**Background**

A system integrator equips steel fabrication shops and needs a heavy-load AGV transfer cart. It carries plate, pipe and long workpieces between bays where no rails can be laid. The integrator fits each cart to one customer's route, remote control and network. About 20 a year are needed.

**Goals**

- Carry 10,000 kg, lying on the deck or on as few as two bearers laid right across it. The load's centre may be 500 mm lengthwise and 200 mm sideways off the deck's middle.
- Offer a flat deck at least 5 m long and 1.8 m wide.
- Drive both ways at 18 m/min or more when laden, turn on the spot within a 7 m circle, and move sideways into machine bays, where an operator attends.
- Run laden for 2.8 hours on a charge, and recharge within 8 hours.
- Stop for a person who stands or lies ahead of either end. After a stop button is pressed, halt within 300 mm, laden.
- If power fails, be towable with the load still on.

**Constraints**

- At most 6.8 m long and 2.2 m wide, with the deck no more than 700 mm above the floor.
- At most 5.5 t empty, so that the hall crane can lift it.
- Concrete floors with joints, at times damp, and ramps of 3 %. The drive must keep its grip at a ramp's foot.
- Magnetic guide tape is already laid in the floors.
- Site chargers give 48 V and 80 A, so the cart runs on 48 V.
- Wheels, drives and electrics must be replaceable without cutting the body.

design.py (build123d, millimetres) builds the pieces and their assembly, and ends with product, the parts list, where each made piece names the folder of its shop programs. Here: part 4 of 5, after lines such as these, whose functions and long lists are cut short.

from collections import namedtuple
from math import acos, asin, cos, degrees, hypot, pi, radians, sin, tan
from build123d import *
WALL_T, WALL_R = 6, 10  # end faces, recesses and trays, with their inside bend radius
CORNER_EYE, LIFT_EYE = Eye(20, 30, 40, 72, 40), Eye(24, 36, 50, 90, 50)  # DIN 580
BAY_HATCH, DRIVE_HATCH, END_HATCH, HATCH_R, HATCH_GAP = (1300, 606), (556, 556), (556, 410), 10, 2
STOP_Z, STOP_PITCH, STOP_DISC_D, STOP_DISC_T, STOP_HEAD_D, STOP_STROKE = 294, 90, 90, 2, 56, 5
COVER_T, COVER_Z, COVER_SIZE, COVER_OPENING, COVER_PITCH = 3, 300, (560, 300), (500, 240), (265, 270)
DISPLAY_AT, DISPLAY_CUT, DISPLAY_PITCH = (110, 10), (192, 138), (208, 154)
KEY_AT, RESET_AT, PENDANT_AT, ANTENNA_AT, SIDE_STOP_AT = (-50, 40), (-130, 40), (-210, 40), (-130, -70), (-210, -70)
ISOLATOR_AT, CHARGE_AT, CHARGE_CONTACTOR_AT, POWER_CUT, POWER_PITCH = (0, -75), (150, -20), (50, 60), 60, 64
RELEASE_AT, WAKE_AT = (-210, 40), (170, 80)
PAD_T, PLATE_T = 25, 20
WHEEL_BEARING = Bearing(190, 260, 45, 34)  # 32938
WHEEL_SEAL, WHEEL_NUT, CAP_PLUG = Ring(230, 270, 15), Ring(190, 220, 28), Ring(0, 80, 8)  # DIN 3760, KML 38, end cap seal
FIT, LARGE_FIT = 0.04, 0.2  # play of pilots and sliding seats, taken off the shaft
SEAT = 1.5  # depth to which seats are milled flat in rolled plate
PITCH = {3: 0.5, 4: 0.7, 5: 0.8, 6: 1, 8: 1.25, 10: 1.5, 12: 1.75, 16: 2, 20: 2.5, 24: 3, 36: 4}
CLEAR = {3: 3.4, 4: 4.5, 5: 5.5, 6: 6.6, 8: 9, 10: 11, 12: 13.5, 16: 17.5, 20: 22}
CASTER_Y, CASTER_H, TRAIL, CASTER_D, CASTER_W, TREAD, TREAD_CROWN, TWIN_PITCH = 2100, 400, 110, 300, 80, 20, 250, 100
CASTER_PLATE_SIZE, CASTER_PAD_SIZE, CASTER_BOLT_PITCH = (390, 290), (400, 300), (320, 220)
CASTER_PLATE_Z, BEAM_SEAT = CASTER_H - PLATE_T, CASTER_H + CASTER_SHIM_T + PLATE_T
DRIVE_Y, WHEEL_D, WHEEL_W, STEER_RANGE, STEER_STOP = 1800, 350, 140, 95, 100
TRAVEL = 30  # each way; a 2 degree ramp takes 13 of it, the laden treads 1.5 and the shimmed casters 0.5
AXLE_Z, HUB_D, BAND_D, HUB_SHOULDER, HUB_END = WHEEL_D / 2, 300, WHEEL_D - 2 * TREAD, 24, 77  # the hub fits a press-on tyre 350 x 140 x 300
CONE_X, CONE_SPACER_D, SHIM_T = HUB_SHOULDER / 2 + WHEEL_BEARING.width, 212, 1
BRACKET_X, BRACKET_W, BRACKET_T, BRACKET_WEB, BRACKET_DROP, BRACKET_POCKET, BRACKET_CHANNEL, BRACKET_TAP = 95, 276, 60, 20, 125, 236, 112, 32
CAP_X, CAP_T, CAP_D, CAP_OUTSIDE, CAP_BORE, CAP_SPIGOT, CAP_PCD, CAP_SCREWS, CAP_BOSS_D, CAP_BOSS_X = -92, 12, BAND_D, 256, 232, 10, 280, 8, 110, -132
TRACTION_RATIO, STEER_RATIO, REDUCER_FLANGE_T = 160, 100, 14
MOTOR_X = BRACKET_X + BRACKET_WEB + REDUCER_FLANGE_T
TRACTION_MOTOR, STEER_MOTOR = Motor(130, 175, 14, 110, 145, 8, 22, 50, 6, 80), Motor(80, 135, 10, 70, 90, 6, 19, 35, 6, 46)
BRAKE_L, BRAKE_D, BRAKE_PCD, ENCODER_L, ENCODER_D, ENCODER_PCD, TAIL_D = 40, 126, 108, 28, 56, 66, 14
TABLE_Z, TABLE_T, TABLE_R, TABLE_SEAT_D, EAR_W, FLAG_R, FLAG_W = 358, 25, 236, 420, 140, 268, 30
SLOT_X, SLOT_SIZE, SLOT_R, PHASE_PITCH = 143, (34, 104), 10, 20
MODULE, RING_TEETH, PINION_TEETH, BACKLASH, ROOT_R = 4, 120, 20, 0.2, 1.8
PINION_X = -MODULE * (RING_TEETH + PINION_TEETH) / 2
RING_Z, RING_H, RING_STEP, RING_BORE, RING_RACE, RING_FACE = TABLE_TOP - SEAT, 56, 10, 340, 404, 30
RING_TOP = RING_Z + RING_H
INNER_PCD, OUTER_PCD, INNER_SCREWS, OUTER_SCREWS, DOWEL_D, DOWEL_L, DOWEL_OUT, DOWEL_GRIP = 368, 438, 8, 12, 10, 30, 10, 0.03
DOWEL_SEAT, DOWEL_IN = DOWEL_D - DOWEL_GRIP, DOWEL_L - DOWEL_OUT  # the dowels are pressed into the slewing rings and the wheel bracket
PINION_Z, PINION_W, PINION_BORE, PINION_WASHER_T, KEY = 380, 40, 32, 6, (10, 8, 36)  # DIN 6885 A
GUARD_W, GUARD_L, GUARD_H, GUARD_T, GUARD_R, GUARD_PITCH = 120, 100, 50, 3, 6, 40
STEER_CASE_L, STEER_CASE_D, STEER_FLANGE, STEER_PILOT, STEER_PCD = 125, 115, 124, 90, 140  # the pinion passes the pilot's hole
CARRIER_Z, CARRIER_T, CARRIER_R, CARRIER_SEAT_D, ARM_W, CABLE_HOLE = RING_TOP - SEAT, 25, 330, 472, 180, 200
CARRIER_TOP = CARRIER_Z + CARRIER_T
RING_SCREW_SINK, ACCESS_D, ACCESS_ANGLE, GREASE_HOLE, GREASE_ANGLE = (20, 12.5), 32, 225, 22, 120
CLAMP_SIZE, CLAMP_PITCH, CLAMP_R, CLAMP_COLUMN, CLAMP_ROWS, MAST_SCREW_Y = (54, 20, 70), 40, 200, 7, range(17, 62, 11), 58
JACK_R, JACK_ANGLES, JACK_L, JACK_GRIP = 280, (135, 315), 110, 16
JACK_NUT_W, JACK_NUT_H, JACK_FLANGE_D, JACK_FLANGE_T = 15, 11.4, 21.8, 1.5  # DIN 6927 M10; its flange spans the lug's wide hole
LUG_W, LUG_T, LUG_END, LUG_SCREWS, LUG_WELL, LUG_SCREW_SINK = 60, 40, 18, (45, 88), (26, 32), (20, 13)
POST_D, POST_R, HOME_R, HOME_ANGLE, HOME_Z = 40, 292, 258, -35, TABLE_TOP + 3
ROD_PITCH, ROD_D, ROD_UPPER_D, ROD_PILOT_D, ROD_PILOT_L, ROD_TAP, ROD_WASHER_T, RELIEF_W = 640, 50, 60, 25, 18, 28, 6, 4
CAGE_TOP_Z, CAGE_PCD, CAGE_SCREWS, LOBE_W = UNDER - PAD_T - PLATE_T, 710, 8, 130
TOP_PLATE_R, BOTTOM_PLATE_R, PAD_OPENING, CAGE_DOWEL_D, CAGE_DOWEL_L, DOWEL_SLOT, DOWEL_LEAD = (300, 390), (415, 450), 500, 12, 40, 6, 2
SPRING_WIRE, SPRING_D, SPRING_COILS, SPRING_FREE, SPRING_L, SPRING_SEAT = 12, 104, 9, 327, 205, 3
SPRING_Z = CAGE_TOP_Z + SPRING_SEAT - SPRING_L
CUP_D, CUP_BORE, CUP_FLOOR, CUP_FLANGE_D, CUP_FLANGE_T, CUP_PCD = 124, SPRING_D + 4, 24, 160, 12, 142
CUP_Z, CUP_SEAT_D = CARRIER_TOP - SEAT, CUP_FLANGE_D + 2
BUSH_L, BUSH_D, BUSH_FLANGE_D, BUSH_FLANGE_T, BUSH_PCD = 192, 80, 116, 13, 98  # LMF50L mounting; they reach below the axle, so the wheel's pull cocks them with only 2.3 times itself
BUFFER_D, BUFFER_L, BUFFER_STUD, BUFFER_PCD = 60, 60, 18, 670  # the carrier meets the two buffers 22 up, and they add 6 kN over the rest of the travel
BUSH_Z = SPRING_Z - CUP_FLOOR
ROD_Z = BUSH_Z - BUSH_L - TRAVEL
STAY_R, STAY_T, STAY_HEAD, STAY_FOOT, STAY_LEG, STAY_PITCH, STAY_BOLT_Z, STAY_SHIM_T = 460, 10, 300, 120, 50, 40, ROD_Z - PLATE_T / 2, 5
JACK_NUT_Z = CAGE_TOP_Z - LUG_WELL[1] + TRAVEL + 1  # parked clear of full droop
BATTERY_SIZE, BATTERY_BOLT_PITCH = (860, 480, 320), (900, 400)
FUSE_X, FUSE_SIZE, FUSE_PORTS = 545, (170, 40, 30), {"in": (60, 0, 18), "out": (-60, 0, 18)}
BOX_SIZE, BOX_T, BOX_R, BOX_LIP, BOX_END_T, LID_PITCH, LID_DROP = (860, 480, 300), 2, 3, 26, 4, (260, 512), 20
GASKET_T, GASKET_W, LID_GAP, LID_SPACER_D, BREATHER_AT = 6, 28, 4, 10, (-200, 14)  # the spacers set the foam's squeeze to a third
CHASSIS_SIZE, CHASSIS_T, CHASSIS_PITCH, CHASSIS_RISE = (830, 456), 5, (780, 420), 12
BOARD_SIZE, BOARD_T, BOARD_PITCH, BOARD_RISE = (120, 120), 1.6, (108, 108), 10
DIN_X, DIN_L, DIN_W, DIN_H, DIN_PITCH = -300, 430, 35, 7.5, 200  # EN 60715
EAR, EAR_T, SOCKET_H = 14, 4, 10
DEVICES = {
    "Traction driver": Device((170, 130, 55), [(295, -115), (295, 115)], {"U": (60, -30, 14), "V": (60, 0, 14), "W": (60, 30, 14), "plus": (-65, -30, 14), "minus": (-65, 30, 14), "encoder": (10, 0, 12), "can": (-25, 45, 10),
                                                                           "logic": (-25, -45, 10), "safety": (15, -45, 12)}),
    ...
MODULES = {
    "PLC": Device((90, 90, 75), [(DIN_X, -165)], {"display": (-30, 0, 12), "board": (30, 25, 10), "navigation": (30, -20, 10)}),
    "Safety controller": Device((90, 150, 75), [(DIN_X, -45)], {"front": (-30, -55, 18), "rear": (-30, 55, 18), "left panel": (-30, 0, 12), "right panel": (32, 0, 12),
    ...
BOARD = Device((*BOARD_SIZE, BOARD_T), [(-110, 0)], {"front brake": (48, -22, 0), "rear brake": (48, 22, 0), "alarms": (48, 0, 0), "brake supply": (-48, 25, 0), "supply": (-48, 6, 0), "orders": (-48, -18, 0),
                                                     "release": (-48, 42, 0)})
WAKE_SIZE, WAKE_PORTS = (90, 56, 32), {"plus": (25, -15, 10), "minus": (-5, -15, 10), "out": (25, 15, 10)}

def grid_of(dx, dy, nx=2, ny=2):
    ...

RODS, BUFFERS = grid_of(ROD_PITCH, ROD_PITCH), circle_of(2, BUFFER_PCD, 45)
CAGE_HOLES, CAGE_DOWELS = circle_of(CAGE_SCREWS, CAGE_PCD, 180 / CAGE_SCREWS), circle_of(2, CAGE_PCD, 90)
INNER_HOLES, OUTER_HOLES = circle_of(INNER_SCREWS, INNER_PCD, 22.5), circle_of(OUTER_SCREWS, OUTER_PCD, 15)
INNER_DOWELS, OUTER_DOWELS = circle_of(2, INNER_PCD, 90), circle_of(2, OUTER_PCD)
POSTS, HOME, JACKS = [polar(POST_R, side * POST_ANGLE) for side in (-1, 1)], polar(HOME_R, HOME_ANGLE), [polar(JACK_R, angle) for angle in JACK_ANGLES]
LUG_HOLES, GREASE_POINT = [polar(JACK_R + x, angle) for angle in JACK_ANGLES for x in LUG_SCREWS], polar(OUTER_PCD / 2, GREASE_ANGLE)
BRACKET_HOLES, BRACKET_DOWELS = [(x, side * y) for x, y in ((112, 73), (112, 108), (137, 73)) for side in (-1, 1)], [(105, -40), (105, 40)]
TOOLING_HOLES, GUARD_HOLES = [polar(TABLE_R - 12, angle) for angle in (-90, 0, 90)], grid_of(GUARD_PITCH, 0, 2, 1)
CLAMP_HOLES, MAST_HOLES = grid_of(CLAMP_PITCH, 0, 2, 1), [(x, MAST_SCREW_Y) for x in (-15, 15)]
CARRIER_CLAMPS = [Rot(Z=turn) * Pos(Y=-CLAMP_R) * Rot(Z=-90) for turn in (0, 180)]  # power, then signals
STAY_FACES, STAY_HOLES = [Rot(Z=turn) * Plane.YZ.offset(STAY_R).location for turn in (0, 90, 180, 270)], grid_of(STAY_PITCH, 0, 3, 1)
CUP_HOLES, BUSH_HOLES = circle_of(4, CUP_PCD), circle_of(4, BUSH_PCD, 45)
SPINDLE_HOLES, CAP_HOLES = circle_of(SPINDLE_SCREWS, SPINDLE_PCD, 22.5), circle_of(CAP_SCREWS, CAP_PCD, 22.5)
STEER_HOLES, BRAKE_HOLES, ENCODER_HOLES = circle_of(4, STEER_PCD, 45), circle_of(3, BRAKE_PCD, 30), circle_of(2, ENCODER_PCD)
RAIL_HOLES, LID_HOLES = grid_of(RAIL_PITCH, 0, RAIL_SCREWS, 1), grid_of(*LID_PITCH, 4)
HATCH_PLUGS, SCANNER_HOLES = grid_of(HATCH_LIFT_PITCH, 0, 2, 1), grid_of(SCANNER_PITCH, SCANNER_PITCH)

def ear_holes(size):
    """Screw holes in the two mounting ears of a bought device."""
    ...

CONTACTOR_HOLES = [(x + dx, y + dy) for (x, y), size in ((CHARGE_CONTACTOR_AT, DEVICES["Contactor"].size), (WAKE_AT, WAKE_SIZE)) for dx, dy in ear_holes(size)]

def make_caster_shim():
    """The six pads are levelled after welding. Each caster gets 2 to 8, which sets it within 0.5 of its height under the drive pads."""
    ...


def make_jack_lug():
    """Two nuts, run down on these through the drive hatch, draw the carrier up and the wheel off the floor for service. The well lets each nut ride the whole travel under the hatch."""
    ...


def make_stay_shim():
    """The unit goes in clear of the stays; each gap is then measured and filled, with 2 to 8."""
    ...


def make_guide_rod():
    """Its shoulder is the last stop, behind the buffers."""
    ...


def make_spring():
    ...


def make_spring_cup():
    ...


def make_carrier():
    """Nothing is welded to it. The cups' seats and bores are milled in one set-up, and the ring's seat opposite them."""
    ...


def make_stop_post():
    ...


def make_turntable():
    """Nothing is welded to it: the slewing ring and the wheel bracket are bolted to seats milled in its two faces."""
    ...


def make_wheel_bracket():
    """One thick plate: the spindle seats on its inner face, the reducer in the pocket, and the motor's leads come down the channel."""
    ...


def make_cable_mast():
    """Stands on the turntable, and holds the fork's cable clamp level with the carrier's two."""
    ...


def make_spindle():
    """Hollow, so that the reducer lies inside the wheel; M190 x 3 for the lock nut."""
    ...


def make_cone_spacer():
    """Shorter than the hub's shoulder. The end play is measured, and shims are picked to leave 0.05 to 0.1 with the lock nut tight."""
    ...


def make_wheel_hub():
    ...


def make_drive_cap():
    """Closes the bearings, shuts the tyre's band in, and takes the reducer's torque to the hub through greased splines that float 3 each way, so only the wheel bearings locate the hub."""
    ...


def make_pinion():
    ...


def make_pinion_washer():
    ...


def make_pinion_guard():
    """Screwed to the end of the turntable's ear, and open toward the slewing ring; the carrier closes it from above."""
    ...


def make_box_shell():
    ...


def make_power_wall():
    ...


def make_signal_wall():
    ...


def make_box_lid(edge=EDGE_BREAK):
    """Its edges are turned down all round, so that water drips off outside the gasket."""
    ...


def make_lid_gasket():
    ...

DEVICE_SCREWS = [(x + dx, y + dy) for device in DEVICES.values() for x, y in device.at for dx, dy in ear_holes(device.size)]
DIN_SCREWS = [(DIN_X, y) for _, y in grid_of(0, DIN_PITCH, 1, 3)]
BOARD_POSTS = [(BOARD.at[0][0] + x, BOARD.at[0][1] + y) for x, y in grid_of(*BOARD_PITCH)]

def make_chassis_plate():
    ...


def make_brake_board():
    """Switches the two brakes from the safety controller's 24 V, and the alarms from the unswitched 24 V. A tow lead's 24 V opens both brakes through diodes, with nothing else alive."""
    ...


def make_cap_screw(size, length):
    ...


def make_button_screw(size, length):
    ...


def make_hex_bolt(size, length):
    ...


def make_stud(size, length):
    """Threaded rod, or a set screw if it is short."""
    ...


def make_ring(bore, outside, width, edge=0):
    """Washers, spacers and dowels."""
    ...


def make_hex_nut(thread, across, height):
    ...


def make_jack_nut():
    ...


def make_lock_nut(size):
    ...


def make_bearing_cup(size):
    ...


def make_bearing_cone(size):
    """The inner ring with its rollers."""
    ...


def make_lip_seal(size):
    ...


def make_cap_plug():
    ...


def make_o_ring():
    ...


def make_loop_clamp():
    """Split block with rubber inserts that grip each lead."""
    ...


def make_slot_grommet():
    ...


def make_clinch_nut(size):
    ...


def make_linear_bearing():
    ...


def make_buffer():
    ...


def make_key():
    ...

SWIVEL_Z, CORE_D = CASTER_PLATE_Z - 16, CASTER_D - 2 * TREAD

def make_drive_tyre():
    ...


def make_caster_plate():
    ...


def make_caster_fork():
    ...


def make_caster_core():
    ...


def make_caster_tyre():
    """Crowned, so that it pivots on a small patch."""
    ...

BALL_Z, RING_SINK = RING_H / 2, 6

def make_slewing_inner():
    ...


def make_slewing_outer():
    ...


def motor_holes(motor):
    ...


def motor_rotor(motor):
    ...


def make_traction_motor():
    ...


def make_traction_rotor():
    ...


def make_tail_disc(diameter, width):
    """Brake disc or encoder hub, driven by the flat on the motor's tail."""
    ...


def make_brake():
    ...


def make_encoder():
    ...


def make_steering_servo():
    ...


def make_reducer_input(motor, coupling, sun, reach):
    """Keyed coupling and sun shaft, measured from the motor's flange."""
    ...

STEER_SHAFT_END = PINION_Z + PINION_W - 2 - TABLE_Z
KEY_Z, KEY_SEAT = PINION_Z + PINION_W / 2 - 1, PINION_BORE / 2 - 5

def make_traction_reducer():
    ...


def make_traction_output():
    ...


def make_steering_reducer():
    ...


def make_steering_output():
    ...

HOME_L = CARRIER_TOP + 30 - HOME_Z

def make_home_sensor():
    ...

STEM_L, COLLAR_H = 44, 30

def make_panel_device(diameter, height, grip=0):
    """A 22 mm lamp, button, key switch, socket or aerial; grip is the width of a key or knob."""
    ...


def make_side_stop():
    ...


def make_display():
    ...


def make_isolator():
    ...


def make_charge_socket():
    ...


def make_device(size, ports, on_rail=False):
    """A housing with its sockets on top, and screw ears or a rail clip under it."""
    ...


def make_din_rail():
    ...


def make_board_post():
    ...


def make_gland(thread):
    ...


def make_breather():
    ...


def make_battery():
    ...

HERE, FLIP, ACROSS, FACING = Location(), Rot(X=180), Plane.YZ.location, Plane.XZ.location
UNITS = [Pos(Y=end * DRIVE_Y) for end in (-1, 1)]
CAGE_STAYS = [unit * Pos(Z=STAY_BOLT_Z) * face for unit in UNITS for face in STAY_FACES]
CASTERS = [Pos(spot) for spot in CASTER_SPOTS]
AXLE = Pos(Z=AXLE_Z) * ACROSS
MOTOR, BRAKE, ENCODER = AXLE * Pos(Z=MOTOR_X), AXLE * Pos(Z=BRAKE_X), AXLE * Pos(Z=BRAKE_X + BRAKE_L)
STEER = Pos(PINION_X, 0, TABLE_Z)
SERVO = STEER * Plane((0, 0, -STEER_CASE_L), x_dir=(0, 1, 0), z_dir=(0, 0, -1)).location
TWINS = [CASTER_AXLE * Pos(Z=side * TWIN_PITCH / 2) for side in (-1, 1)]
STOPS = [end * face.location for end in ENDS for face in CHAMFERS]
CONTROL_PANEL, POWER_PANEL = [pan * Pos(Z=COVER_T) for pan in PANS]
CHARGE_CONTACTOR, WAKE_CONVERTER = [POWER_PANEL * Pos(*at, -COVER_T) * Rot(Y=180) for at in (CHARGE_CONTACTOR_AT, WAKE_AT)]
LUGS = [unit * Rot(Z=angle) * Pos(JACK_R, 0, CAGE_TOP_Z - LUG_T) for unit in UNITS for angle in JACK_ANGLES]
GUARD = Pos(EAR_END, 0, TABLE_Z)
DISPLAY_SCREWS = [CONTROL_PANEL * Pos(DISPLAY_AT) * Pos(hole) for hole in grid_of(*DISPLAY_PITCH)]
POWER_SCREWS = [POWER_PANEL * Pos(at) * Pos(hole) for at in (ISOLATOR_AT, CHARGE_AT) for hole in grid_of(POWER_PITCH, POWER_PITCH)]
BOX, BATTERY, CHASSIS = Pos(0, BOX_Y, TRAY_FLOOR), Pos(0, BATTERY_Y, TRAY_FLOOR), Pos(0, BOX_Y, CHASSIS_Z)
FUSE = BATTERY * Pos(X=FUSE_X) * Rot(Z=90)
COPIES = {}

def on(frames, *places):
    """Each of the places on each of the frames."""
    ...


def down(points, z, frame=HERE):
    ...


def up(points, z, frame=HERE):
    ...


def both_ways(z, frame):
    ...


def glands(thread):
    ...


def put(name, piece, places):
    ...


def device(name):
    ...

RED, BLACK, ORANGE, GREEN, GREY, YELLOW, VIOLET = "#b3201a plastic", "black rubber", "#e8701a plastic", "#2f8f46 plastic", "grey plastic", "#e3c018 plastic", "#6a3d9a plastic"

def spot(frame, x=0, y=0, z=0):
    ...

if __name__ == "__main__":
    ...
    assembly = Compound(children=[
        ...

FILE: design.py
        *put("Stay shim", make_stay_shim(), on(CAGE_STAYS, Pos(Z=-STAY_SHIM_T))),  # Stay shim
        *put("Stay bolt", make_hex_bolt(10, 30), on(CAGE_STAYS, *down(STAY_HOLES, STAY_T))),  # Stay bolt
        *put("Cage screw", make_cap_screw(16, 40), on(UNITS, *up(CAGE_HOLES, CAGE_TOP_Z))),  # Cage screw
        *put("Cage dowel", make_ring(0, CAGE_DOWEL_D, CAGE_DOWEL_L, 1), on(UNITS, *down(CAGE_DOWELS, CAGE_TOP_Z))),  # Cage dowel
        *put("Jack lug", make_jack_lug(), LUGS),  # Jack lug
        *put("Lug screw", make_cap_screw(12, 45), on(UNITS, *up(LUG_HOLES, CAGE_TOP_Z - LUG_T + LUG_SCREW_SINK[1]))),  # Lug screw
        *put("Jack stud", make_stud(10, JACK_L), on(UNITS, *down(JACKS, CARRIER_TOP - JACK_GRIP + JACK_L))),  # Jack stud
        *put("Stud nut", make_hex_nut(10, 16, 5), on(UNITS, *down(JACKS, CARRIER_TOP))),  # Stud nut
        *put("Jack nut", make_jack_nut(), on(UNITS, *down(JACKS, JACK_NUT_Z))),  # Jack nut
        *put("Guide rod", make_guide_rod(), on(UNITS, *down(RODS, ROD_Z))),  # Guide rod
        *put("Rod washer", make_ring(17, 40, ROD_WASHER_T), on(UNITS, *down(RODS, CAGE_TOP_Z + PLATE_T), *up(RODS, ROD_Z - PLATE_T))),  # Rod washer
        *put("Rod screw", make_cap_screw(16, 30), on(UNITS, *down(RODS, CAGE_TOP_Z + PLATE_T + ROD_WASHER_T), *up(RODS, ROD_Z - PLATE_T - ROD_WASHER_T))),  # Rod screw
        *put("Spring", make_spring(), on(UNITS, *down(RODS, SPRING_Z))),  # Spring
        *put("Buffer", make_buffer(), on(UNITS, *down(BUFFERS, CAGE_TOP_Z))),  # Buffer
        *put("Carrier", make_carrier(), on(UNITS, Pos(Z=CARRIER_Z))),  # Carrier
        *put("Stop post", make_stop_post(), on(UNITS, *down(POSTS, TABLE_Z))),  # Stop post
        *put("Post screw", make_cap_screw(16, 100), on(UNITS, *up(POSTS, TABLE_Z))),  # Post screw
        *put("Spring cup", make_spring_cup(), on(UNITS, *down(RODS, CUP_Z))),  # Spring cup
        *put("Cup screw", make_cap_screw(8, 25), on(on(UNITS, *down(RODS, CUP_Z)), *down(CUP_HOLES, CUP_FLANGE_T))),  # Cup screw
        *put("Linear bearing", make_linear_bearing(), on(UNITS, *down(RODS, BUSH_Z))),  # Linear bearing
        *put("Linear bearing screw", make_cap_screw(8, 25), on(on(UNITS, *down(RODS, BUSH_Z)), *up(BUSH_HOLES, -BUSH_FLANGE_T))),  # Linear bearing screw
        *put("Carrier clamp", make_loop_clamp(), on(on(UNITS, Pos(Z=CARRIER_TOP)), *CARRIER_CLAMPS)),  # Carrier clamp
        *put("Carrier clamp screw", make_cap_screw(6, 80), on(on(on(UNITS, Pos(Z=CARRIER_TOP)), *CARRIER_CLAMPS), *down(CLAMP_HOLES, CLAMP_SIZE[2]))),  # Carrier clamp screw
        *put("Home sensor", make_home_sensor(), on(UNITS, Pos(*HOME, HOME_Z))),  # Home sensor
        *put("Home sensor nut", make_hex_nut(12, 17, 4), on(UNITS, Pos(*HOME, CARRIER_TOP))),  # Home sensor nut
        # Steering
        *put("Slewing outer ring", make_slewing_outer(), on(UNITS, Pos(Z=RING_Z))),  # Slewing outer ring
        *put("Slewing inner ring", make_slewing_inner(), on(UNITS, Pos(Z=RING_Z))),  # Slewing inner ring
        *put("Outer ring screw", make_cap_screw(12, 35), on(UNITS, *down(OUTER_HOLES, CARRIER_TOP - RING_SCREW_SINK[1]))),  # Outer ring screw
        *put("Inner ring screw", make_cap_screw(12, 55), on(UNITS, *down(INNER_HOLES, RING_TOP - RING_STEP - RING_SINK))),  # Inner ring screw
        *put("Carrier dowel", make_ring(0, DOWEL_D, DOWEL_L, 1), on(UNITS, *down(OUTER_DOWELS, RING_TOP - DOWEL_IN))),  # Carrier dowel
        *put("Turntable dowel", make_ring(0, DOWEL_D, DOWEL_L, 1), on(UNITS, *up(INNER_DOWELS, RING_Z + DOWEL_IN))),  # Turntable dowel
        *put("Turntable", make_turntable(), on(UNITS, Pos(Z=TABLE_Z))),  # Turntable
        *put("Wheel bracket", make_wheel_bracket(), on(UNITS, AXLE * Pos(Z=BRACKET_X))),  # Wheel bracket
        *put("Bracket dowel", make_ring(0, DOWEL_D, DOWEL_L, 1), on(UNITS, *down(BRACKET_DOWELS, TABLE_Z + SEAT - DOWEL_IN))),  # Bracket dowel
        *put("Fork screw", make_cap_screw(16, 50), on(UNITS, *down(BRACKET_HOLES, RING_Z))),  # Fork screw
        *put("Cable mast", make_cable_mast(), on(UNITS, Pos(Z=RING_Z))),  # Cable mast
        *put("Mast screw", make_cap_screw(6, 20), on(UNITS, *down(MAST_HOLES, RING_Z + WALL_T))),  # Mast screw
        *put("Fork clamp", make_loop_clamp(), on(UNITS, Pos(Z=CARRIER_TOP))),  # Fork clamp
        *put("Fork clamp screw", make_cap_screw(6, 80), on(UNITS, *down(CLAMP_HOLES, CARRIER_TOP + CLAMP_SIZE[2]))),  # Fork clamp screw
        *put("Pinion guard", make_pinion_guard(), on(UNITS, GUARD)),  # Pinion guard
        *put("Guard screw", make_button_screw(6, 12), on(UNITS, *[GUARD * Pos(-GUARD_T, y, TABLE_T / 2) * Rot(Y=-90) for y, _ in GUARD_HOLES])),  # Guard screw
        *put("Slot grommet", make_slot_grommet(), on(UNITS, *down(grid_of(2 * SLOT_X, 0, 2, 1), TABLE_Z + SEAT))),  # Slot grommet
        *put("Steering reducer", make_steering_reducer(), on(UNITS, STEER)),  # Steering reducer
        *put("Steering output", make_steering_output(), on(UNITS, STEER)),  # Steering output
        *put("Steering input", make_reducer_input(STEER_MOTOR, 36, 12, 84), on(UNITS, SERVO)),  # Steering input
        *put("Steering reducer screw", make_cap_screw(8, 30), on(UNITS, *up(STEER_HOLES, -REDUCER_FLANGE_T, STEER))),  # Steering reducer screw
        *put("Steering servo", make_steering_servo(), on(UNITS, SERVO)),  # Steering servo
        *put("Steering rotor", motor_rotor(STEER_MOTOR), on(UNITS, SERVO)),  # Steering rotor
        *put("Servo screw", make_cap_screw(6, 20), on(UNITS, *down(motor_holes(STEER_MOTOR), STEER_MOTOR.flange, SERVO))),  # Servo screw
        *put("Pinion", make_pinion(), on(UNITS, Pos(PINION_X, 0, PINION_Z))),  # Pinion
        *put("Pinion key", make_key(), on(UNITS, Pos(PINION_X + KEY_SEAT, 0, KEY_Z))),  # Pinion key
        *put("Pinion washer", make_pinion_washer(), on(UNITS, Pos(PINION_X, 0, PINION_Z + PINION_W))),  # Pinion washer
        *put("Pinion bolt", make_hex_bolt(10, 25), on(UNITS, Pos(PINION_X, 0, PINION_Z + PINION_W + PINION_WASHER_T))),  # Pinion bolt
        # Traction
        *put("Spindle", make_spindle(), on(UNITS, AXLE)),  # Spindle
        *put("Spindle screw", make_cap_screw(12, 55), on(UNITS, *down(SPINDLE_HOLES, MOTOR_X, AXLE))),  # Spindle screw
        *put("Wheel bearing cone", make_bearing_cone(WHEEL_BEARING), on(UNITS, *both_ways(HUB_SHOULDER / 2, AXLE))),  # Wheel bearing cone
        *put("Wheel bearing cup", make_bearing_cup(WHEEL_BEARING), on(UNITS, *both_ways(HUB_SHOULDER / 2, AXLE))),  # Wheel bearing cup
        *put("Cone spacer", make_cone_spacer(), on(UNITS, AXLE * Pos(Z=SHIM_T - HUB_SHOULDER / 2))),  # Cone spacer
        *put("Bearing shim", make_ring(WHEEL_BEARING.bore + LARGE_FIT, CONE_SPACER_D, SHIM_T), on(UNITS, AXLE * Pos(Z=-HUB_SHOULDER / 2))),  # Bearing shim
        *put("Wheel nut", make_lock_nut(WHEEL_NUT), on(UNITS, AXLE * FLIP * Pos(Z=CONE_X))),  # Wheel nut
        *put("Wheel seal", make_lip_seal(WHEEL_SEAL), on(UNITS, AXLE * Pos(Z=HUB_END - WHEEL_SEAL.width))),  # Wheel seal
        *put("Wheel hub", make_wheel_hub(), on(UNITS, AXLE)),  # Wheel hub
        *put("Drive tyre", make_drive_tyre(), on(UNITS, AXLE)),  # Drive tyre
        *put("Tyre band", make_ring(HUB_D, BAND_D, WHEEL_W, 1), on(UNITS, AXLE * Pos(Z=-WHEEL_W / 2))),  # Tyre band
        *put("Drive cap", make_drive_cap(), on(UNITS, AXLE)),  # Drive cap
        *put("Cap seal", make_o_ring(), on(UNITS, AXLE * Pos(Z=(CAP_SPIGOT - WHEEL_W) / 2))),  # Cap seal
        *put("Cap screw", make_cap_screw(10, 25), on(UNITS, *up(CAP_HOLES, -WHEEL_W / 2 - CAP_T, AXLE))),  # Cap screw
        *put("Cap plug", make_cap_plug(), on(UNITS, AXLE * Pos(Z=CAP_BOSS_X))),  # Cap plug
        *put("Traction reducer", make_traction_reducer(), on(UNITS, AXLE)),  # Traction reducer
        *put("Traction output", make_traction_output(), on(UNITS, AXLE)),  # Traction output
        *put("Traction input", make_reducer_input(TRACTION_MOTOR, 50, 20, 128), on(UNITS, MOTOR)),  # Traction input
        *put("Traction motor", make_traction_motor(), on(UNITS, MOTOR)),  # Traction motor
        *put("Traction rotor", make_traction_rotor(), on(UNITS, MOTOR)),  # Traction rotor
        *put("Motor screw", make_cap_screw(8, 25), on(UNITS, *down(motor_holes(TRACTION_MOTOR), TRACTION_MOTOR.flange, MOTOR))),  # Motor screw
        *put("Brake", make_brake(), on(UNITS, BRAKE)),  # Brake
        *put("Brake disc", make_tail_disc(90, 10), on(UNITS, BRAKE * Pos(Z=6))),  # Brake disc
        *put("Brake screw", make_cap_screw(6, 50), on(UNITS, *down(BRAKE_HOLES, BRAKE_L, BRAKE))),  # Brake screw
        *put("Encoder", make_encoder(), on(UNITS, ENCODER)),  # Encoder
        *put("Encoder hub", make_tail_disc(36, 14), on(UNITS, ENCODER * Pos(Z=4))),  # Encoder hub
        *put("Encoder screw", make_cap_screw(4, 12), on(UNITS, *down(ENCODER_HOLES, 4, ENCODER))),  # Encoder screw
        # Casters
        *put("Caster shim", make_caster_shim(), on(CASTERS, Pos(Z=CASTER_H))),  # Caster shim
        *put("Caster plate", make_caster_plate(), on(CASTERS, Pos(Z=CASTER_PLATE_Z))),  # Caster plate
        *put("Caster bolt", make_hex_bolt(20, 45), on(CASTERS, *up(grid_of(*CASTER_BOLT_PITCH), CASTER_PLATE_Z))),  # Caster bolt
        *put("Caster fork", make_caster_fork(), CASTERS),  # Caster fork
        *put("Caster core", make_caster_core(), on(CASTERS, *TWINS)),  # Caster core
        *put("Caster tyre", make_caster_tyre(), on(CASTERS, *TWINS)),  # Caster tyre
        # Battery, electrical box and side panels
        *put("Battery", make_battery(), [BATTERY]),  # Battery
        *put("Battery bolt", make_hex_bolt(10, 25), down(grid_of(*BATTERY_BOLT_PITCH), 8, BATTERY)),  # Battery bolt
        *put("Battery nut", make_hex_nut(10, 17, 8), up(grid_of(*BATTERY_BOLT_PITCH), -WALL_T, BATTERY)),  # Battery nut
        *put("Main fuse", make_device(FUSE_SIZE, FUSE_PORTS), [FUSE]),  # Main fuse
        *put("Fuse screw", make_button_screw(5, 10), down(ear_holes(FUSE_SIZE), EAR_T, FUSE)),  # Fuse screw
        *put("Box shell", make_box_shell(), [BOX]),  # Box shell
        *put("Power wall", make_power_wall(), [BOX * Pos(X=BOX_SIZE[0] / 2 - BOX_END_T) * ACROSS]),  # Power wall
        *put("Signal wall", make_signal_wall(), [BOX * Pos(X=-BOX_SIZE[0] / 2) * ACROSS]),  # Signal wall
        *put("Box lid", make_box_lid(), [BOX * Pos(Z=BOX_SIZE[2] + LID_GAP)]),  # Box lid
        *put("Lid gasket", make_lid_gasket(), [BOX * Pos(Z=BOX_SIZE[2] + LID_GAP - GASKET_T)]),  # Lid gasket
        *put("Lid spacer", make_ring(CLEAR[6], LID_SPACER_D, LID_GAP), down(LID_HOLES, BOX_SIZE[2], BOX)),  # Lid spacer
        *put("Lid screw", make_button_screw(6, 16), down(LID_HOLES, BOX_SIZE[2] + LID_GAP + BOX_T, BOX)),  # Lid screw
        *put("Lid nut", make_clinch_nut(6), up(LID_HOLES, BOX_SIZE[2] - BOX_T, BOX)),  # Lid nut
        *put("Small gland", make_gland(16), glands(16)),  # Small gland
        *put("Large gland", make_gland(25), glands(25)),  # Large gland
        *put("Breather", make_breather(), [BOX * Pos(-BOX_SIZE[0] / 2, *BREATHER_AT) * Rot(Y=-90)]),  # Breather
        *put("Chassis plate", make_chassis_plate(), [CHASSIS * Pos(Z=-CHASSIS_T)]),  # Chassis plate
        *put("Chassis spacer", make_ring(CLEAR[6], 18, CHASSIS_RISE), down(grid_of(*CHASSIS_PITCH), BOX_T, BOX)),  # Chassis spacer
        *put("Chassis screw", make_cap_screw(6, 25), down(grid_of(*CHASSIS_PITCH), 0, CHASSIS)),  # Chassis screw
        *device("Traction driver"),  # Traction driver
        *device("Steering driver"),  # Steering driver
        *device("Contactor"),  # Contactor
        *device("Fuse block"),  # Fuse block
        *device("Control fuse"),  # Control fuse
        *device("Bus block"),  # Bus block
        *device("Precharge resistor"),  # Precharge resistor
        *device("Converter"),  # Converter
        *device("Navigation controller"),  # Navigation controller
        *device("PLC"),  # PLC
        *device("Safety controller"),  # Safety controller
        *device("Charge manager"),  # Charge manager
        *device("Supply terminal"),  # Supply terminal
        *device("Radio"),  # Radio
        *put("Device screw", make_button_screw(5, 10), down(DEVICE_SCREWS, EAR_T, CHASSIS)),  # Device screw
        *put("Device rail", make_din_rail(), [CHASSIS * Pos(X=DIN_X)]),  # Device rail
        *put("Device rail screw", make_button_screw(5, 6), down(DIN_SCREWS, 1, CHASSIS)),  # Device rail screw
        *put("Board post", make_board_post(), down(BOARD_POSTS, 0, CHASSIS)),  # Board post
        *put("Brake board", make_brake_board(), down(BOARD.at, BOARD_RISE, CHASSIS)),  # Brake board
        *put("Board screw", make_button_screw(3, 6), down(BOARD_POSTS, BOARD_RISE + BOARD_T, CHASSIS)),  # Board screw
        *put("Display", make_display(), [CONTROL_PANEL * Pos(DISPLAY_AT)]),  # Display
        *put("Key switch", make_panel_device(30, 10, 16), [CONTROL_PANEL * Pos(KEY_AT)]),  # Key switch
        *put("Reset button", make_panel_device(30, 12), [CONTROL_PANEL * Pos(RESET_AT)]),  # Reset button
        *put("Pendant socket", make_panel_device(32, 15), [CONTROL_PANEL * Pos(PENDANT_AT)]),  # Pendant socket
        *put("Antenna", make_panel_device(60, 18), on([CONTROL_PANEL, POWER_PANEL], Pos(ANTENNA_AT))),  # Antenna
        *put("Side stop", make_side_stop(), on([CONTROL_PANEL, POWER_PANEL], Pos(SIDE_STOP_AT))),  # Side stop
        *put("Release socket", make_panel_device(32, 15), [POWER_PANEL * Pos(RELEASE_AT)]),  # Release socket

        *put("Panel nut", make_hex_nut(22, 27, 6), up([KEY_AT, RESET_AT, PENDANT_AT, ANTENNA_AT, SIDE_STOP_AT], -COVER_T, CONTROL_PANEL) + up([RELEASE_AT, ANTENNA_AT, SIDE_STOP_AT], -COVER_T, POWER_PANEL)),  # Panel nut
        *put("Display screw", make_button_screw(4, 12), on(DISPLAY_SCREWS, Pos(Z=5))),  # Display screw
        *put("Display nut", make_clinch_nut(4), on(DISPLAY_SCREWS, Pos(Z=-COVER_T) * FLIP)),  # Display nut
        *put("Isolator", make_isolator(), [POWER_PANEL * Pos(ISOLATOR_AT)]),  # Isolator
        *put("Charge socket", make_charge_socket(), [POWER_PANEL * Pos(CHARGE_AT)]),  # Charge socket
        *put("Charge contactor", make_device(DEVICES["Contactor"].size, {port: DEVICES["Contactor"].ports[port] for port in ("in", "out", "coil")}), [CHARGE_CONTACTOR]),  # Charge contactor
        *put("Wake converter", make_device(WAKE_SIZE, WAKE_PORTS), [WAKE_CONVERTER]),  # Wake converter
        *put("Contactor screw", make_button_screw(5, 16), down(CONTACTOR_HOLES, 0, POWER_PANEL)),  # Contactor screw
        *put("Contactor nut", make_hex_nut(5, 8, 6.2), up(CONTACTOR_HOLES, -COVER_T - EAR_T, POWER_PANEL)),  # Contactor nut
        *put("Power panel screw", make_button_screw(4, 12), on(POWER_SCREWS, Pos(Z=5))),  # Power panel screw
        *put("Power panel nut", make_clinch_nut(4), on(POWER_SCREWS, Pos(Z=-COVER_T) * FLIP)),  # Power panel nut
    ])

    # ------------------------------------------------------------ pieces
    def made(material, finish, *names):
        return {name: {"folder": name.lower().replace(" ", "_"), "material": material, "finish": finish} for name in names}

    def bought(title, finish, grams, material="steel", threads=()):
        return {"bought": title, "finish": finish, "material": material, "grams": grams, **({"threads": list(threads)} if threads else {})}

    def thread(male, size, low, high, pitch=None, at=((0, 0),)):
        return [{"male": male, "d": size, "pitch": pitch or PITCH[size], "from": [x, y, low], "to": [x, y, high]} for x, y in at]

    BODY_GREEN, UNIT_GREY, CASTER_BLUE, ZINC, STEEL, DARK, PALE = "#2c4a26 paint", "#4b5056 paint", "#2a4a7a paint", "zinc steel", "steel", "black plastic", "#d9d9d4 plastic"
    S235, S355, C45 = "mild steel S235", "structural steel S355", "steel C45"
    # Screws on the drive units and casters are grade 10.9, and set in medium threadlocker
    STANDARD = {
        "Hatch screw": "ISO10642 M10x25", "Cover screw": "ISO7380 M6x12", "Rail screw": "ISO7380 M5x8", "Scanner screw": "ISO10642 M5x16", "Foot bolt": "ISO4017 M6x12", "Stop box screw": "ISO7380 M6x20",
        "Junction screw": "ISO7380 M5x10", "Sensor screw": "ISO4762 M4x30", "Bracket screw": "ISO7380 M6x12", "Strap screw": "ISO7380 M6x12", "Cage screw": "ISO4762 M16x40", "Rod screw": "ISO4762 M16x30", "Cup screw": "ISO4762 M8x25", "Stay bolt": "ISO4017 M10x30",
        "Linear bearing screw": "ISO4762 M8x25", "Outer ring screw": "ISO4762 M12x35", "Inner ring screw": "ISO4762 M12x55", "Carrier dowel": "ISO2338 10x30", "Turntable dowel": "ISO2338 10x30",
        "Steering reducer screw": "ISO4762 M8x30", "Servo screw": "ISO4762 M6x20", "Pinion bolt": "ISO4017 M10x25", "Spindle screw": "ISO4762 M12x55", "Cap seal": "ORING 255x3", "Cap screw": "ISO4762 M10x25",
        "Motor screw": "ISO4762 M8x25", "Brake screw": "ISO4762 M6x50", "Encoder screw": "ISO4762 M4x12", "Caster bolt": "ISO4017 M20x45",
        "Battery bolt": "ISO4017 M10x25", "Fuse screw": "ISO7380 M5x10", "Lid screw": "ISO7380 M6x16", "Chassis screw": "ISO4762 M6x25", "Device screw": "ISO7380 M5x10", "Device rail screw": "ISO7380 M5x6",
        "Board screw": "ISO7380 M3x6", "Display screw": "ISO7380 M4x12", "Power panel screw": "ISO7380 M4x12", "Contactor screw": "ISO7380 M5x16", "Contactor nut": "ISO7040 M5", "Hatch plug": "ISO4026 M12x12",
        "Cage dowel": "ISO2338 12x40", "Lug screw": "ISO4762 M12x45", "Jack stud": "ROD M10x110", "Stud nut": "ISO4035 M10", "Post screw": "ISO4762 M16x100",
        "Bracket dowel": "ISO2338 10x30", "Fork screw": "ISO4762 M16x50", "Mast screw": "ISO4762 M6x20", "Fork clamp screw": "ISO4762 M6x80", "Carrier clamp screw": "ISO4762 M6x80", "Guard screw": "ISO7380 M6x12",
        "Cover nut": "CLINCH M6", "Lid nut": "CLINCH M6", "Display nut": "CLINCH M4", "Power panel nut": "CLINCH M4", "Strap washer": "ISO7089 M6"}
    SLEWING_RING = "sealed four-point slewing ring 340 x 488 x 56, 120 outside teeth of module 4, greased from the mounting face"
    TRACTION_GEAR, STEER_GEAR = "planetary wheel reducer 160:1, 1200 N m rated, 2400 peak, splined output", "planetary reducer 100:1, size 115, 260 N m"
    TRACTION_DRIVE, STEER_DRIVE = "brushless motor 48 V 2.5 kW, 3000 rpm, 8 N m, IP65", "servo motor 48 V 750 W, 3000 rpm, 2.4 N m, with absolute safety encoder, IP65"
    BRAKE_UNIT, ENCODER_UNIT = "spring-applied brake 24 V 25 W, 8 N m, with latching hand release", "hollow-shaft safety encoder 5 V, 2048 lines"
    BIG_TAPER, TYRE = "tapered roller bearing 32938", "press-on tyre 350 x 140 x 300, Shore A95 polyurethane cast on a steel band"
    CASTER = "twin swivel caster 5000 kg, 400 high, trail 110, crowned cast polyurethane wheels 300 x 80 on sealed roller bearings"
    LOOP_CLAMP = bought("split strain relief block for ten cables of 5 to 9", DARK, 70, "PA6")
    LASER, STOP_BUTTON = "safety laser scanner 24 V 6 W, 270 degrees, with fixed lead and M12 plug", "emergency stop button 22 mm, two break contacts, 24 V 3 A"
    STEM, PANEL_NUT = thread(True, 22, 0, -24, 1), bought("panel nut M22 x 1", ZINC, 9, threads=thread(False, 22, 0, 6, 1))
    pieces = {
        **made(S235, BODY_GREEN, "Deck end plate", "Deck middle plate", "Bay hatch", "Drive hatch", "End hatch", "Hatch ledge", "End face", "Recess liner", "Recess cheek", "Middle skirt", "End skirt", "Corner boss", "Lifting boss", "Towing boss",
               "Service cover", "Control panel", "Power panel", "Panel cheek", "Middle web", "End web", "Middle top flange", "Middle bottom flange", "End top flange", "End bottom flange", "Deep diaphragm", "Seat diaphragm",
               "Caster pad", "Drive pad", "Cage stay", "Cross member", "Outrigger", "Eye outrigger", "Skirt stay", "Box tray", "Battery tray", "Tray rib", "Cable loop", "Gear plate", "Guide hanger"),
        **made(S235, ZINC, "Guide bracket", "Chassis plate", "Stay shim", "Caster shim", "Cable mast"),
        **made(S355, ZINC, "Pinion washer", "Stop post"),
        **made(S235, UNIT_GREY, "Cage top plate", "Cage bottom plate", "Jack lug", "Pinion guard"),
        **made(S355, UNIT_GREY, "Carrier", "Turntable", "Wheel bracket"),
        **made(C45, "blackened steel", "Spring cup", "Spindle", "Cone spacer", "Wheel hub", "Drive cap"),
        **made(C45, "chrome", "Guide rod"),
        **made("alloy steel 42CrMo4", "blackened steel", "Pinion"),
        **made("spring steel", "#d8b020 paint", "Spring"),
        **made("foam", "black rubber", "Lid gasket"),  # closed-cell EPDM
        **made("aluminium 6063-T6", "aluminium", "Bumper rail"),
        **made("rubber EPDM", "#1b1d26 rubber", "Bumper", "Bumper cap"),
        **made(S235, "#c9cbc8 paint", "Box shell", "Power wall", "Signal wall", "Box lid", "Scanner foot"),
        **made("FR4", "green", "Brake board"),
        **{name: {"bought": size, **({"finish": ZINC} if name == "Stop box screw" else {})} for name, size in STANDARD.items()},
        **{f"{name} hatch seal": bought(f"self-adhesive EPDM foam strip 10 x 3, {2 * sum(size)} long", BLACK, round(sum(size) / 100), "foam") for name, size in (("Bay", BAY_HATCH), ("Drive", DRIVE_HATCH), ("End", END_HATCH))},
        "Corner eye": bought("eye bolt DIN 580 M20", ZINC, 450, threads=thread(True, 20, 0, -CORNER_EYE.shank)),
        "Lifting eye": bought("eye bolt M24, grade 80", "#c81e1e paint", 870, threads=thread(True, 24, 0, -LIFT_EYE.shank)),
        "Switch strip": bought("safety edge switch strip 14 x 6, 24 V, 8k2 end resistor, with a lead and M12 plug at one end", "#e3c018 plastic", 150, "rubber"),
        "Scanner base": bought(LASER, "#dcdcd8 paint", 700, "aluminium", thread(False, 5, 0, 12, at=SCANNER_HOLES)),
        "Scanner head": bought(LASER, DARK, 250, "PC"),
        "Grommet": bought("slit cable grommet 8 x 25 x 6", BLACK, 7, "rubber"),
        "Edge bushing": bought("slit cable bushing 5 x 16 x 9", BLACK, 3, "rubber"),
        "Slot grommet": bought("oblong cable grommet 34 x 104 x 22", BLACK, 35, "rubber"),
        "Battery nut": bought("weld nut DIN 929 M10", STEEL, 10, threads=thread(False, 10, 0, 8)),
        "Carrier clamp": LOOP_CLAMP, "Fork clamp": LOOP_CLAMP,
        "Stop disc": bought("legend disc 90 for 22 mm stop buttons", "#e6e6e6 paint", 32, "aluminium"),
        "Stop collar": bought(STOP_BUTTON, "#f2cf12 plastic", 70, "PA6", STEM),
        "Stop head": bought(STOP_BUTTON, "#e03410 plastic", 35, "PA6"),
        "Stop nut": PANEL_NUT, "Alarm nut": PANEL_NUT, "Panel nut": PANEL_NUT,
        "Stop box": bought("rear enclosure 110 x 110 with gland, IP65", PALE, 260, "PC", thread(False, 6, 0, -18, at=grid_of(STOP_PITCH, STOP_PITCH))),
        "Alarm": bought("flashing buzzer 24 V 3 W, 22 mm, flat lens", "#e8901a plastic", 60, "PC", STEM),
        "Junction box": bought("junction box, six M12 sockets and a 19-pole M23 trunk socket, 24 V 4 A, IP67", PALE, 500, "PC"),
        "Guide sensor": bought("magnetic guide sensor 24 V 2 W, 16 points, range 60, CAN", DARK, 350, "aluminium"),
        "Static strap": bought("conductive earthing strap 24 x 3", BLACK, 20, "rubber"),
        "Buffer": bought("rubber buffer 60 x 60, Shore A70, bonded to a steel disc with an M10 stud", BLACK, 260, "rubber NR", thread(True, 10, 0, BUFFER_STUD)),
        "Jack nut": bought("self-locking flange nut DIN 6927 M10, prevailing torque, class 10", ZINC, 12, threads=thread(False, 10, 0, JACK_NUT_H)),
        "Rod washer": bought("thick washer DIN 7349 M16", ZINC, 48),
        "Linear bearing": bought("flanged plain linear bearing 50 x 80 x 192, two PTFE-lined bushes in a steel housing, with wipers", STEEL, 4900),
        "Home sensor": bought("inductive sensor M12, 24 V, 4 mm", "nickel", 45, "brass", thread(True, 12, 0, HOME_L - 10, 1)),
        "Home sensor nut": bought("sensor nut M12 x 1", "nickel", 4, "brass", thread(False, 12, 0, 4, 1)),
        "Slewing outer ring": bought(SLEWING_RING, STEEL, 16500, threads=thread(False, 12, RING_H, RING_H - 28, at=OUTER_HOLES)),
        "Slewing inner ring": bought(SLEWING_RING, STEEL, 12500),
        "Steering reducer": bought(STEER_GEAR, "#9aa0a6 paint", 5200, threads=thread(False, 6, -STEER_CASE_L, 14 - STEER_CASE_L, at=motor_holes(STEER_MOTOR))),
        "Steering output": bought(STEER_GEAR, STEEL, 2900, threads=thread(False, 10, STEER_SHAFT_END, STEER_SHAFT_END - 24)),
        "Steering input": bought(STEER_GEAR, STEEL, 250),
        "Steering servo": bought(STEER_DRIVE, "black paint", 2000, "aluminium"),
        "Steering rotor": bought(STEER_DRIVE, STEEL, 1000),
        "Pinion key": bought("parallel key DIN 6885 A 10 x 8 x 36", STEEL, 21),
        "Wheel bearing cone": bought(BIG_TAPER, STEEL, 4600), "Wheel bearing cup": bought(BIG_TAPER, STEEL, 2100),
        "Bearing shim": bought("pack of steel shim rings 190 x 212, 0.5 to 2.4 in steps of 0.05", STEEL, 54),
        "Drive tyre": bought(TYRE, "#b8401c plastic", 3400, "TPU"), "Tyre band": bought(TYRE, STEEL, 5250),
        "Cap plug": bought("end cap seal 80 x 8", BLACK, 35, "rubber NBR"),
        "Wheel nut": bought("lock nut KML 38 with locking screw", STEEL, 2000, threads=thread(False, WHEEL_NUT.bore, 0, WHEEL_NUT.width, 3)),
        "Wheel seal": bought("lip seal DIN 3760 230 x 270 x 15", BLACK, 220, "rubber NBR"),
        "Traction reducer": bought(TRACTION_GEAR, "#9aa0a6 paint", 15000, threads=thread(False, 8, MOTOR_X, MOTOR_X - 14, at=motor_holes(TRACTION_MOTOR))),
        "Traction output": bought(TRACTION_GEAR, STEEL, 13500),
        "Traction input": bought(TRACTION_GEAR, STEEL, 800),
        "Traction motor": bought(TRACTION_DRIVE, "black paint", 8500, "aluminium", thread(False, 6, TRACTION_MOTOR.length, TRACTION_MOTOR.length - 14, at=BRAKE_HOLES)),
        "Traction rotor": bought(TRACTION_DRIVE, STEEL, 4500),
        "Brake": bought(BRAKE_UNIT, ZINC, 2600, threads=thread(False, 4, BRAKE_L, BRAKE_L - 10, at=ENCODER_HOLES)), "Brake disc": bought(BRAKE_UNIT, "#6b5a45 plastic", 250),
        "Encoder": bought(ENCODER_UNIT, "aluminium", 160, "aluminium"), "Encoder hub": bought(ENCODER_UNIT, "aluminium", 30, "aluminium"),
        "Caster plate": bought(CASTER, CASTER_BLUE, 23000), "Caster fork": bought(CASTER, CASTER_BLUE, 28000),
        "Caster core": bought(CASTER, "#3a3d40 paint", 15000, "cast iron"), "Caster tyre": bought(CASTER, "#b8401c plastic", 1550, "TPU"),
        "Battery": bought("LiFePO4 battery 48 V 400 Ah in a steel case, IP65, with protection board, thermistors and fused charge port", "#23406e paint", 200000),
        "Main fuse": bought("fuse 250 A 80 V in its covered holder", DARK, 350, "PA6"),
        "Small gland": bought("cable gland M16 x 1.5", DARK, 9, "PA6", thread(True, 16, 0, -8, 1.5)),
        "Large gland": bought("cable gland M25 x 1.5", DARK, 20, "PA6", thread(True, 25, 0, -8, 1.5)),
        "Breather": bought("breather and drain plug M12 x 1.5", DARK, 4, "PA6", thread(True, 12, 0, -8, 1.5)),
        "Lid spacer": bought("spacer sleeve 6.6 x 10 x 4", ZINC, 1.4),
        "Chassis spacer": bought("spacer sleeve 6.6 x 18 x 12", ZINC, 21),
        "Traction driver": bought("servo driver 48 V, 70 A, 140 A peak, CAN, separate 24 V logic supply, safe torque off", "aluminium", 1900, "aluminium"),
        "Steering driver": bought("servo driver 48 V, 20 A, 45 A peak, CAN, separate 24 V logic supply, safe torque off", "aluminium", 550, "aluminium"),
        "Contactor": bought("DC contactor 250 A, coil 24 V with suppressor", DARK, 450, "PA6"),
        "Charge contactor": bought("sealed DC contactor 100 A with terminal cover, coil 24 V with suppressor", DARK, 400, "PA6"),
        "Fuse block": bought("covered distribution block 250 A with fuses 2 x 80 A and 2 x 25 A, 80 V", "#7a2a22 plastic", 550, "PA6"),
        "Control fuse": bought("fuse 10 A 80 V in its covered holder", DARK, 50, "PA6"),
        "Bus block": bought("covered distribution block 250 A", DARK, 400, "PA6"),
        "Precharge resistor": bought("aluminium-clad resistor 47 ohm 60 W", "gold", 130, "aluminium"),
        "Converter": bought("DC converter 48 V to 24 V 300 W, fused, with enable input, 1 mA when off", "aluminium", 800, "aluminium"),
        "Wake converter": bought("isolated DC converter 36 to 75 V to 24 V 100 W, fused, potted, IP67", "aluminium", 300, "aluminium"),
        "Navigation controller": bought("navigation controller 24 V 15 W, three CAN buses, Ethernet", "#30343a paint", 900, "aluminium"),
        "PLC": bought("PLC 24 V 8 W with rail bus", "#55606a plastic", 380, "PC"),
        "Safety controller": bought("two-channel safety controller 24 V 10 W with speed and angle monitor for four axes, and rail bus", "#e3c018 plastic", 750, "PC"),
        "Charge manager": bought("charge manager 24 V 2 W with rail bus", PALE, 180, "PC"),
        "Supply terminal": bought("fused feed terminal 24 V 12 A with two diode-coupled inlets, for the rail bus and six outlets", "#3a62a8 plastic", 180, "PA6"),
        "Radio": bought("2.4 GHz remote receiver and Wi-Fi client, two aerial sockets, 24 V 4 W, with rail bus", "#e8701a plastic", 180, "PC"),
        "Device rail": bought("mounting rail EN 60715 35 x 7.5 x 430 with bus", ZINC, 160),
        "Board post": bought("hexagon spacer M3 x 10, male and female", "brass", 2, "brass", thread(True, 3, 0, -6) + thread(False, 3, BOARD_RISE, BOARD_RISE - 7)),
        "Display": bought("touch display 7 inch, 24 V 6 W", "#20242a plastic", 700, "PC"),
        "Key switch": bought("key switch 22 mm, two make contacts, 60 V 1 A", "chrome", 70, "zinc", STEM),
        "Reset button": bought("push button 22 mm, 24 V 3 A", "#2050c0 plastic", 40, "PA6", STEM),
        "Pendant socket": bought("capped 12-pole socket 22 mm, 24 V 3 A", "nickel", 50, "zinc", STEM),
        "Release socket": bought("capped 4-pole socket 22 mm, 24 V 5 A", "nickel", 50, "zinc", STEM),
        "Antenna": bought("2.4 GHz puck antenna, 22 mm stud", DARK, 90, "PC", STEM),
        "Side stop": bought("low emergency stop button 22 mm, head 40, two break contacts, 24 V 3 A", "#e03410 plastic", 55, "PA6", STEM),
        "Isolator": bought("battery isolator switch 48 V 250 A", "#c0281e plastic", 420, "PA6"),
        "Charge socket": bought("charge socket 48 V 80 A, two poles and pilot contact, with spring lid", DARK, 340, "PA6"),
    }

    pieces["Carrier"]["threads"] = thread(False, 12, 0, CARRIER_T, 1, at=[HOME]) + thread(False, 10, 0, CARRIER_T, at=JACKS)

    # ------------------------------------------------------------ names of copies
    def share(k, count, *kinds):
        """The copies of these pieces that belong to the k-th of count like assemblies."""
        return [f"{kind}-{n + 1}" for kind in kinds for n in range(k * len(COPIES[kind]) // count, (k + 1) * len(COPIES[kind]) // count)]

    def every(*kinds):
        return share(0, 1, *kinds)

    def meeting(how, kind, *others):
        """A join for each copy of a piece with each copy of the others that it touches."""
        def near(a, b):
            return all(p <= q + 0.5 for p, q in zip((*a.min, *b.min), (*b.max, *a.max)))

        boxed = {name: [(copy, shape, shape.bounding_box(optimal=False)) for copy, shape in zip(every(name), COPIES[name])] for name in (kind, *others)}
        return [[a, b, how] for a, one, box in boxed[kind] for other in others for b, two, next_box in boxed[other]
                if (other != kind or a < b) and near(box, next_box) and one.distance_to(two) < 0.3]

    WEB_KINDS, DECK_KINDS = ("Middle web", "End web"), ("Deck end plate", "Deck middle plate")
    joins = [
        # MAG fillet and butt welds, stitched under the deck and ground flush on it; the beads are not drawn
        *meeting("weld", "Middle web", "End web", "Middle top flange", "Middle bottom flange"),
        *meeting("weld", "End web", "End top flange", "End bottom flange", "Deep diaphragm", "Seat diaphragm", "Caster pad", "Drive pad"),
        *meeting("weld", "Middle top flange", "End top flange"), *meeting("weld", "Middle bottom flange", "End bottom flange"),
        *[join for kind in ("Cross member", "Outrigger", "Eye outrigger") for join in meeting("weld", kind, *WEB_KINDS)],
        *meeting("weld", "Cross member", "Drive pad", "Cable loop", "Gear plate", "Guide hanger", "Towing boss"),
        *[join for kind in ("Box tray", "Battery tray") for join in meeting("weld", kind, "Middle web", "Tray rib")],
        *[join for kind in DECK_KINDS for join in meeting("weld", kind, "End web", "Outrigger", "Eye outrigger", "Corner boss", "Lifting boss", "End face", "End skirt", "Middle skirt")],
        *meeting("weld", "Deck middle plate", "Deck middle plate", "Deck end plate", "Middle web"), *meeting("weld", "Deck end plate", "Cross member", "Drive pad", "Hatch ledge"),
        *meeting("weld", "Lifting boss", "Eye outrigger"), *meeting("weld", "Drive pad", "Cage stay"), *meeting("weld", "Cable loop", "Middle bottom flange", "End bottom flange"),
        *meeting("weld", "Skirt stay", "Outrigger", "Eye outrigger", "Middle skirt", "End skirt"),
        *meeting("weld", "End skirt", "Middle skirt", "End face"),
        *meeting("weld", "End face", "End web", "Recess liner", "Recess cheek", "Towing boss"), *meeting("weld", "Recess liner", "Recess cheek"),
        *meeting("weld", "Box shell", "Power wall", "Signal wall"),
        *meeting("weld", "Panel cheek", "Control panel", "Power panel"), *meeting("weld", "Battery tray", "Battery nut"),
        # Self-clinching nuts
        *meeting("press", "Cover nut", "Middle skirt", "End skirt"), *meeting("press", "Lid nut", "Box shell"), *meeting("press", "Display nut", "Control panel"), *meeting("press", "Power panel nut", "Power panel"),
        # Bearing rings are also shut in between a shoulder and their mates. Lip seals are drawn at their fitted size, without the oversize that grips
        *meeting("press", "Wheel hub", "Wheel bearing cup", "Wheel seal", "Tyre band"), *meeting("press", "Drive cap", "Cap plug"),
        *meeting("press", "Slewing outer ring", "Carrier dowel"), *meeting("press", "Slewing inner ring", "Turntable dowel"), *meeting("press", "Wheel bracket", "Bracket dowel"),
        *meeting("press", "Cage top plate", "Cage dowel"), *meeting("press", "End face", "Edge bushing"),
        *meeting("glue", "Bumper cap", "Bumper", "Bumper rail", "Switch strip"), *meeting("glue", "Box lid", "Lid gasket"),
        *[[f"{name} hatch-{n}", f"{name} hatch seal-{n}", "glue"] for name in ("Bay", "Drive", "End") for n in (1, 2)],
        *[[name, "Device rail-1", "snap"] for name in every(*MODULES)],
    ]

    # ------------------------------------------------------------ bodies, joints and drives
    X, Y, Z = Vector(1, 0, 0), Vector(0, 1, 0), Vector(0, 0, 1)
    bodies, joints, couples, stops, springs, drives, wheels = {"frame": ["Deck middle plate-1"]}, [], [], [], [], [], []

    def joint(name, kind, parent, body, at, axis, **more):
        joints.append({"name": name, "type": kind, "on": parent, "moves": body, "at": list(at), "axis": list(axis), **more})

    for k, name in enumerate(("front", "rear")):
        n, unit, carrier, fork = k + 1, UNITS[k], f"{name} carrier", f"{name} fork"
        bodies[carrier] = share(k, 2, "Carrier", "Stop post", "Post screw", "Spring cup", "Cup screw", "Linear bearing", "Linear bearing screw", "Home sensor", "Home sensor nut", "Slewing outer ring",
                                "Outer ring screw", "Carrier dowel", "Carrier clamp", "Carrier clamp screw", "Jack stud", "Stud nut", "Jack nut")
        bodies[fork] = share(k, 2, "Turntable", "Wheel bracket", "Bracket dowel", "Fork screw", "Pinion guard", "Guard screw", "Slot grommet", "Cable mast", "Mast screw", "Fork clamp", "Fork clamp screw",
                             "Slewing inner ring", "Inner ring screw", "Turntable dowel", "Steering reducer", "Steering reducer screw", "Steering servo", "Servo screw", "Spindle", "Spindle screw",
                             "Wheel bearing cone", "Cone spacer", "Bearing shim", "Wheel nut", "Traction reducer", "Traction motor", "Motor screw", "Brake", "Brake screw", "Encoder", "Encoder screw")
        bodies[f"{name} drive wheel"] = share(k, 2, "Wheel hub", "Drive tyre", "Tyre band", "Wheel bearing cup", "Wheel seal", "Drive cap", "Cap seal", "Cap screw", "Cap plug", "Traction output")
        bodies[f"{name} motor shaft"] = share(k, 2, "Traction rotor", "Traction input", "Brake disc", "Encoder hub")
        bodies[f"{name} pinion shaft"] = share(k, 2, "Pinion", "Pinion key", "Pinion washer", "Pinion bolt", "Steering output")
        bodies[f"{name} servo shaft"] = share(k, 2, "Steering rotor", "Steering input")
        joint(f"{name} suspension", "slide", "frame", carrier, spot(unit, z=BUSH_Z - BUSH_L / 2), Z, range=[-TRAVEL, TRAVEL])  # it droops only where the floor falls away
        joint(f"{name} steering", "hinge", carrier, fork, spot(unit, z=RING_Z + BALL_Z), Z, range=[-STEER_RANGE, STEER_RANGE])
        joint(f"{name} traction", "hinge", fork, f"{name} drive wheel", spot(unit * AXLE), X)
        joint(f"{name} motor", "hinge", fork, f"{name} motor shaft", spot(unit * MOTOR), X)
        joint(f"{name} pinion", "hinge", fork, f"{name} pinion shaft", spot(unit * STEER), Z)
        joint(f"{name} servo", "hinge", fork, f"{name} servo shaft", spot(unit * SERVO), Z)
        couples += [{"follows": f"{name} motor", "drive": f"{name} traction", "ratio": TRACTION_RATIO, "between": [f"Traction input-{n}", f"Traction output-{n}"], "unit": True},
                    {"follows": f"{name} pinion", "drive": f"{name} steering", "ratio": RING_TEETH / PINION_TEETH, "between": [f"Pinion-{n}", f"Slewing outer ring-{n}"], "planet": True},
                    {"follows": f"{name} servo", "drive": f"{name} pinion", "ratio": STEER_RATIO, "between": [f"Steering input-{n}", f"Steering output-{n}"], "unit": True}]
        stops += [{"joint": f"{name} suspension", "at": -TRAVEL, "between": [f"Linear bearing-{4 * k + 1}", f"Cage bottom plate-{n}"]},
                  {"joint": f"{name} suspension", "at": TRAVEL, "between": [f"Spring cup-{4 * k + 1}", f"Guide rod-{4 * k + 1}"]}]
        springs += [{"copy": copy, "from": [carrier, list(spot(unit, x, y, SPRING_Z))], "to": ["frame", list(spot(unit, x, y, SPRING_Z + SPRING_L))]} for copy, (x, y) in zip(share(k, 2, "Spring"), RODS)]
        # 8 N m x 160 x 0.85 at the wheel: laden, a 2 degree slope and the drivers' 0.1 m/s2 ask 820, and swinging the casters for a sideways start 790. The brake gives 1280.
        # The tyre's 18 kN need a friction of 0.25 for either, and 0.28 at the ramp's foot, where droop and the bushes' drag leave 15.6 kN; damp concrete gives 0.3.
        # 2.4 N m x 600 x 0.8 at the fork, held to 800 by the driver: scrubbing asks 500
        drives += [{"joint": f"{name} traction", "by": [f"Traction motor-{n}", f"Traction rotor-{n}"], "rated": 1080, "peak": 2100, "speed": 112, "brake": True},
                   {"joint": f"{name} steering", "by": [f"Steering servo-{n}", f"Steering rotor-{n}"], "rated": 800, "peak": 1600, "speed": 30}]
        wheels.append([f"{name} traction", f"Drive tyre-{n}"])

    CASTER_NAMES = [f"{side} {end}" for side in ("left", "right") for end in ("front", "rear")]
    for k, name in enumerate(CASTER_NAMES):
        bodies[f"{name} caster"] = share(k, 4, "Caster fork")
        joint(f"{name} swivel", "hinge", "frame", f"{name} caster", spot(CASTERS[k], z=SWIVEL_Z), Z)
        for twin, place in enumerate(TWINS):
            bodies[f"{name} wheel {twin + 1}"] = share(2 * k + twin, 8, "Caster core", "Caster tyre")
            joint(f"{name} roll {twin + 1}", "hinge", f"{name} caster", f"{name} wheel {twin + 1}", spot(CASTERS[k] * place), X)
            wheels.append([f"{name} roll {twin + 1}", f"Caster tyre-{2 * k + twin + 1}"])

    STOP_WAYS = [spot(place, z=1) - spot(place) for place in STOPS]
    for k, (place, way) in enumerate(zip(STOPS, STOP_WAYS)):
        bodies[f"stop head {k + 1}"] = [f"Stop head-{k + 1}"]
        joint(f"stop button {k + 1}", "slide", "frame", f"stop head {k + 1}", spot(place, z=COLLAR_H), -way, range=[0, STOP_STROKE], holds_by=[f"Stop head-{k + 1}", f"Stop collar-{k + 1}"])

    # ------------------------------------------------------------ order of assembly
    def step(copies, way=None, travel=700):
        return {"put": copies, **({"from": list(way), "travel": travel} if way else {})}

    def group(name, *steps):
        return {"group": name, "steps": list(steps)}

    def beam(k):
        mine, out = lambda *kinds: share(k, 2, *kinds), X * (2 * k - 1)
        return group(f"beam {k + 1}", step(mine("Middle web")[:1]), step(mine("End web")[:2], Z), step(mine("Middle bottom flange"), out), step(mine("End bottom flange"), out),
                     step(mine("Deep diaphragm", "Seat diaphragm"), out), step(mine("Middle web")[1:], out), step(mine("End web")[2:], out),
                     step(mine("Middle top flange"), Z), step(mine("End top flange"), Z), step(mine("Caster pad"), -Z))

    def end_face(k):
        mine, out = lambda *kinds: share(k, 2, *kinds), Y * (2 * k - 1)
        return [group(f"end {k + 1}", step(mine("End face")), step(mine("Recess liner"), -out), step(mine("Recess cheek"), -out)), step([f"@end {k + 1}"], out), step(mine("Towing boss"), out)]

    def side_frame(k):
        mine, out = lambda *kinds: share(k, 2, *kinds), X * (2 * k - 1)
        return [step(mine("Outrigger", "Eye outrigger"), out), step(mine("Skirt stay"), out)]

    def skirts(k):
        plates, out = [*share(k, 2, "End skirt"), *share(k, 2, "Middle skirt")], X * (2 * k - 1)
        nuts = [[nut for cover in covers for nut in share(5 * k + cover, 10, "Cover nut")] for covers in ((0, 1), (2, 3), (4,))]
        return [one for plate, mine in zip(plates, nuts) for one in (group(f"{plate} with nuts", step([plate]), step(mine, -out)), step([f"@{plate} with nuts"], out))]
